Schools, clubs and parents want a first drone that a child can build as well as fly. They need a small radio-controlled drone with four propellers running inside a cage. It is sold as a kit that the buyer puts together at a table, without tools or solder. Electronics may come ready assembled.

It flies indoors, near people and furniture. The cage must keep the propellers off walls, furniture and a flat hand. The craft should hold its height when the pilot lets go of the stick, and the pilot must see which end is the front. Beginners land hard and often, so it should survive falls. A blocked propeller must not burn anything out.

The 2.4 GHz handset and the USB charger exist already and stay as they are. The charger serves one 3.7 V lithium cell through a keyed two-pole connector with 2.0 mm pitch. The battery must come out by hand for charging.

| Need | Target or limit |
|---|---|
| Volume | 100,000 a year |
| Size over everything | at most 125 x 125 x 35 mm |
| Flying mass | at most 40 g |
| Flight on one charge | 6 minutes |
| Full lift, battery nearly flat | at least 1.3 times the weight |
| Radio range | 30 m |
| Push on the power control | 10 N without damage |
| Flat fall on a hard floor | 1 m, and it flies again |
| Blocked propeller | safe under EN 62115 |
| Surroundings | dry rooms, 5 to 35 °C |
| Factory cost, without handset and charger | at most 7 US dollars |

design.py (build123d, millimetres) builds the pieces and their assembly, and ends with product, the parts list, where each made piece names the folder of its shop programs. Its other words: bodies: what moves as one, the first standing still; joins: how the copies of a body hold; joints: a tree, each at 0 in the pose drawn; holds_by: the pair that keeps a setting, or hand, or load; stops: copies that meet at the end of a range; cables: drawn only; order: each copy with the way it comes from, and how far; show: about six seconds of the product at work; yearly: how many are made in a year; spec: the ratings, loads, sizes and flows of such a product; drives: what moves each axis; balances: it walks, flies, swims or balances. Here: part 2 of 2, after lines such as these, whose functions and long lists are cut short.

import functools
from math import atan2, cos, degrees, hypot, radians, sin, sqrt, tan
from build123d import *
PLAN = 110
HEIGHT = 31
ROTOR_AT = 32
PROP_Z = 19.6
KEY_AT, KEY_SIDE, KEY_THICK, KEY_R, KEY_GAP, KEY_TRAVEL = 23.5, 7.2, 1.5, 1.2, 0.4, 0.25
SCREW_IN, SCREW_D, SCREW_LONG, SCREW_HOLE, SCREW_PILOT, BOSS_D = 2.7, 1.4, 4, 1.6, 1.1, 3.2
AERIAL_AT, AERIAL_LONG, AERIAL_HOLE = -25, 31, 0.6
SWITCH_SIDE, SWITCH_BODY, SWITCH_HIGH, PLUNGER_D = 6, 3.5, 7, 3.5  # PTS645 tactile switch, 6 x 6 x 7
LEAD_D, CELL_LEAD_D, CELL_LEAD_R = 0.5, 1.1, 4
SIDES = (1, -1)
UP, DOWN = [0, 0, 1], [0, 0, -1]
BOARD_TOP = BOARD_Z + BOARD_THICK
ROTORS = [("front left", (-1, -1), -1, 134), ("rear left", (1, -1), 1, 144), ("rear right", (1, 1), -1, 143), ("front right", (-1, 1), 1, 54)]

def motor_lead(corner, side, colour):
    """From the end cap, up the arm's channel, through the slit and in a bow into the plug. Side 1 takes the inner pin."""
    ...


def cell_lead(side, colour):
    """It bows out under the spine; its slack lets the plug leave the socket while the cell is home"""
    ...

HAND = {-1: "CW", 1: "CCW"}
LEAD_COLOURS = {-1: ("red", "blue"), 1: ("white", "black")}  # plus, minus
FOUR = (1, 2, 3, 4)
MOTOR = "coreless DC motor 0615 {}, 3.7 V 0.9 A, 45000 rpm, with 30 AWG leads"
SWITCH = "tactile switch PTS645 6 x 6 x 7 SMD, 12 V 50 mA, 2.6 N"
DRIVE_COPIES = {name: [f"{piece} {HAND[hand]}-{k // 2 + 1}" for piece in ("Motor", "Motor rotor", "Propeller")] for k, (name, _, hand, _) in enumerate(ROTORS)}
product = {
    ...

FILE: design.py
    "pieces": {
        "Lower frame": {"folder": "lower_frame", "material": "ABS", "finish": "#5282da plastic"},
        "Upper shell": {"folder": "upper_shell", "material": "ABS", "finish": "#80aae8 plastic"},
        "Motor cap": {"folder": "motor_cap", "material": "ABS", "finish": "#5282da plastic"},
        "Propeller CW": {"folder": "propeller_cw", "material": "PA6", "finish": "#47474b plastic"},
        "Propeller CCW": {"folder": "propeller_ccw", "material": "PA6", "finish": "#47474b plastic"},
        "Power key": {"folder": "power_key", "material": "ABS", "finish": "#80aae8 plastic"},
        "Nose lens": {"folder": "nose_lens", "material": "ABS", "finish": "black plastic"},
        "Flight board": {"folder": "flight_board", "material": "FR4", "finish": "green plastic"},
        "Barometer foam": {"folder": "barometer_foam", "material": "foam", "finish": "black foam"},
        "Cell pad": {"folder": "cell_pad", "material": "foam", "finish": "black foam"},
        "Nose band": {"folder": "nose_band", "material": "foam", "finish": "#ff8c1a foam"},
        **{f"Motor {hand}": {"bought": MOTOR.format(hand), "material": "steel", "finish": "chrome", "grams": 1.45} for hand in HAND.values()},
        **{f"Motor rotor {hand}": {"bought": MOTOR.format(hand), "material": "steel", "finish": "copper", "grams": 0.3} for hand in HAND.values()},
        "Board screw": {"bought": f"TAPPING {SCREW_D}x{SCREW_LONG}"},
        "Motor socket": {"bought": "header Molex PicoBlade 53047-0210, 2 poles, 1.25 mm, 1 A", "material": "PA6", "finish": "white plastic", "grams": 0.06},
        "Motor plug": {"bought": "plug Molex PicoBlade 51021-0200, 2 poles, 1.25 mm, 1 A, crimped on the motor leads", "material": "PA6", "finish": "white plastic", "grams": 0.04},
        "Cell socket": {"bought": "battery connector BT2.0, board socket, 2 poles, 2.0 mm, 9 A", "material": "PA6", "finish": "white plastic", "grams": 0.13},
        "Cell plug": {"bought": "battery connector BT2.0, plug, 2 poles, 2.0 mm, 9 A, crimped on the cell's leads", "material": "PA6", "finish": "white plastic", "grams": 0.1},
        "Switch body": {"bought": SWITCH, "material": "PA6", "finish": "black plastic", "grams": 0.2},
        "Switch plunger": {"bought": SWITCH, "material": "PA6", "finish": "black plastic", "grams": 0.08},
        "Cell": {"bought": "lithium polymer cell 701730, 3.7 V 250 mAh 25C, with protection circuit and leads", "material": "aluminium", "finish": "aluminium", "grams": 7},
    },
    "bodies": {"frame": ["Lower frame-1"], **{f"{name} rotor": copies[1:] for name, copies in DRIVE_COPIES.items()}, "key": ["Switch plunger-1", "Power key-1"]},
    "joins": [
        ["Upper shell-1", "Lower frame-1", "snap"],
        # The squeezed pad holds the cell by friction, and the detent backs it up.
        ["Cell-1", "Lower frame-1", "snap"],
        ["Nose lens-1", "Upper shell-1", "press"],
        ["Power key-1", "Switch plunger-1", "press"],
        *[[motor, "Lower frame-1", "press"] for motor, _, _ in DRIVE_COPIES.values()],
        *[[propeller, shaft, "press"] for _, shaft, propeller in DRIVE_COPIES.values()],
        *[[f"Motor cap-{k}", "Lower frame-1", "snap"] for k in FOUR],
        *[[f"Motor socket-{k}", "Flight board-1", "solder"] for k in FOUR],
        ["Cell socket-1", "Flight board-1", "solder"],
        ["Switch body-1", "Flight board-1", "solder"],
        # The plugs hold by their contacts' friction and pull out by hand
        *[[f"Motor plug-{k}", f"Motor socket-{k}", "press"] for k in FOUR],
        ["Cell plug-1", "Cell socket-1", "press"],
        # Both pads and the nose band are self-adhesive. The barometer's hangs from the deck, so that its bare, open face lies on the sensor's port.
        ["Barometer foam-1", "Upper shell-1", "glue"],
        ["Cell pad-1", "Lower frame-1", "glue"],
        ["Nose band-1", "Upper shell-1", "glue"],
    ],
    # Each rotor is driven one way only, along its axis, and coasts either way
    "joints": [
        *[{"name": name, "type": "hinge", "on": "frame", "moves": f"{name} rotor", "at": [sx * ROTOR_AT, sy * ROTOR_AT, PROP_Z], "axis": [0, 0, hand]} for name, (sx, sy), hand, _ in ROTORS],
        {"name": "power key", "type": "slide", "on": "frame", "moves": "key", "at": [KEY_AT, 0, BOARD_TOP + SWITCH_BODY], "axis": DOWN, "range": [0, KEY_TRAVEL], "holds_by": ["Switch plunger-1", "Switch body-1"]},
    ],
    "stops": [{"joint": "power key", "at": at, "between": ["Switch plunger-1", "Switch body-1"]} for at in (0, KEY_TRAVEL)],
    # With 12% lost in the cage, hovering at 35.9 g asks 0.32 mN m at 31,500 rpm, which is 6% over rated.
    # At peak the four rotors lift 58 gf, 1.6 times the weight, and 53 gf on a cell that has sagged to 3.3 V.
    "drives": [{"joint": name, "by": copies[:2], "rated": 0.0003, "peak": 0.0005, "speed": 45000 * 6, "brake": False} for name, copies in DRIVE_COPIES.items()],
    "balances": True,
    # VBAT: the cell, 3.7 V, 2.3 A hovering and 3.6 A at full power, by the 24 AWG cell leads and J1.
    # +3V0: regulator U5 from VBAT, 3.0 V, 200 mA, for controller U1, gyro and accelerometer U2, radio U3, barometer U4 and the lamps.
    # Motors, 0.9 A each at full power on 30 AWG pairs: rear right J2 and Q1, rear left J3 and Q2, front right J4 and Q3, front left J5 and Q4 (5.7 A MOSFETs).
    # All four motor sockets have one pin-out: pin 1 is VBAT (red or white lead), pin 2 the MOSFET's drain (blue or black).
    # A standing motor would draw 2.9 A. U1 reads the shunts R19 to R22 in every pulse, shortens the pulses to keep each motor at 0.9 A, and cuts a blocked one within 20 ms.
    # The key SW1 carries 0.2 mA: it enables U5 and is read by U1, which switches off only after a press of two seconds. With U1 off, pull-downs hold every gate low and all drives are cut.
    # U1 reads the cell through R12 and R13, and lands the craft when it is flat.
    # The aerial is a quarter-wave wire on J6, with a free tip. There are no brakes or encoders.
    "cables": [
        *[motor_lead((sx, sy), pole * sx * sy, colour) for _, (sx, sy), hand, _ in ROTORS for pole, colour in zip(SIDES, LEAD_COLOURS[hand])],
        cell_lead(-1, "red"),
        cell_lead(1, "black"),
        {"d": LEAD_D, "finish": "white plastic", "through": [["frame", [AERIAL_AT, 0, BOARD_TOP], UP], ["frame", [AERIAL_AT - 6, 4, BOARD_TOP + 5], [-1, 0.5, 0]], ["frame", [AERIAL_AT - AERIAL_LONG + 5, 8, BOARD_TOP + 5], [-1, 0, 0]]]},
    ],
    "order": [
        {"put": ["Lower frame-1"]},
        *[{"put": copies[:2], "from": UP, "travel": 30} for copies in DRIVE_COPIES.values()],
        {"put": [f"Motor cap-{k}" for k in FOUR], "from": UP, "travel": 20},
        {"put": [copies[2] for copies in DRIVE_COPIES.values()], "from": UP, "travel": 15},
        {"group": "board", "steps": [
            {"put": ["Flight board-1"]},
            {"put": ["Switch body-1", "Switch plunger-1"], "from": UP, "travel": 10},
            {"put": [f"Motor socket-{k}" for k in FOUR], "from": UP, "travel": 12},
            {"put": ["Cell socket-1"], "from": DOWN, "travel": 10},
            {"put": ["Power key-1"], "from": UP, "travel": 10}]},
        {"put": ["@board"], "from": UP, "travel": 20},
        {"put": [f"Board screw-{k}" for k in FOUR], "from": UP, "travel": 15},
        {"put": [f"Motor plug-{k}" for k in FOUR], "from": UP, "travel": 12},
        {"group": "shell", "steps": [
            {"put": ["Upper shell-1"]},
            {"put": ["Barometer foam-1"], "from": DOWN, "travel": 15},
            {"put": ["Nose lens-1"], "path": [[4, 0, 0], [0, 0, -15]]},
            {"put": ["Nose band-1"], "from": UP, "travel": 15}]},
        {"put": ["@shell"], "from": UP, "travel": 20},
        {"put": ["Cell pad-1"], "from": DOWN, "travel": 20},
        {"put": ["Cell-1"], "path": [[27, 0, 0], [0, 0, -20]]},
        {"put": ["Cell plug-1"], "from": DOWN, "travel": 22},
    ],
    "show": [
        {"move": {"power key": KEY_TRAVEL}, "seconds": 0.4},
        {"move": {"power key": 0}, "light": True, "seconds": 0.4},
        {"move": {name: 360 for name in DRIVE_COPIES}, "seconds": 1},
        {"move": {name: 1800 for name in DRIVE_COPIES}, "seconds": 1.6, "steady": True},
        {"move": {name: 3060 + 360 * hand for name, _, hand, _ in ROTORS}, "seconds": 1.4, "steady": True},
        {"move": {name: 4320 + 360 * (hand + sx) for name, (sx, _), hand, _ in ROTORS}, "seconds": 1.4, "steady": True},
    ],
    "spec": {"size": [PLAN, PLAN, HEIGHT], "grams": 32.5, "volts": 3.7, "watts": 7.5, "run_hours": 0.1,
             "loads": [{"on": "Power key-1", "newtons": 10, "way": DOWN, "at": [KEY_AT, 0, HEIGHT]}]},
}
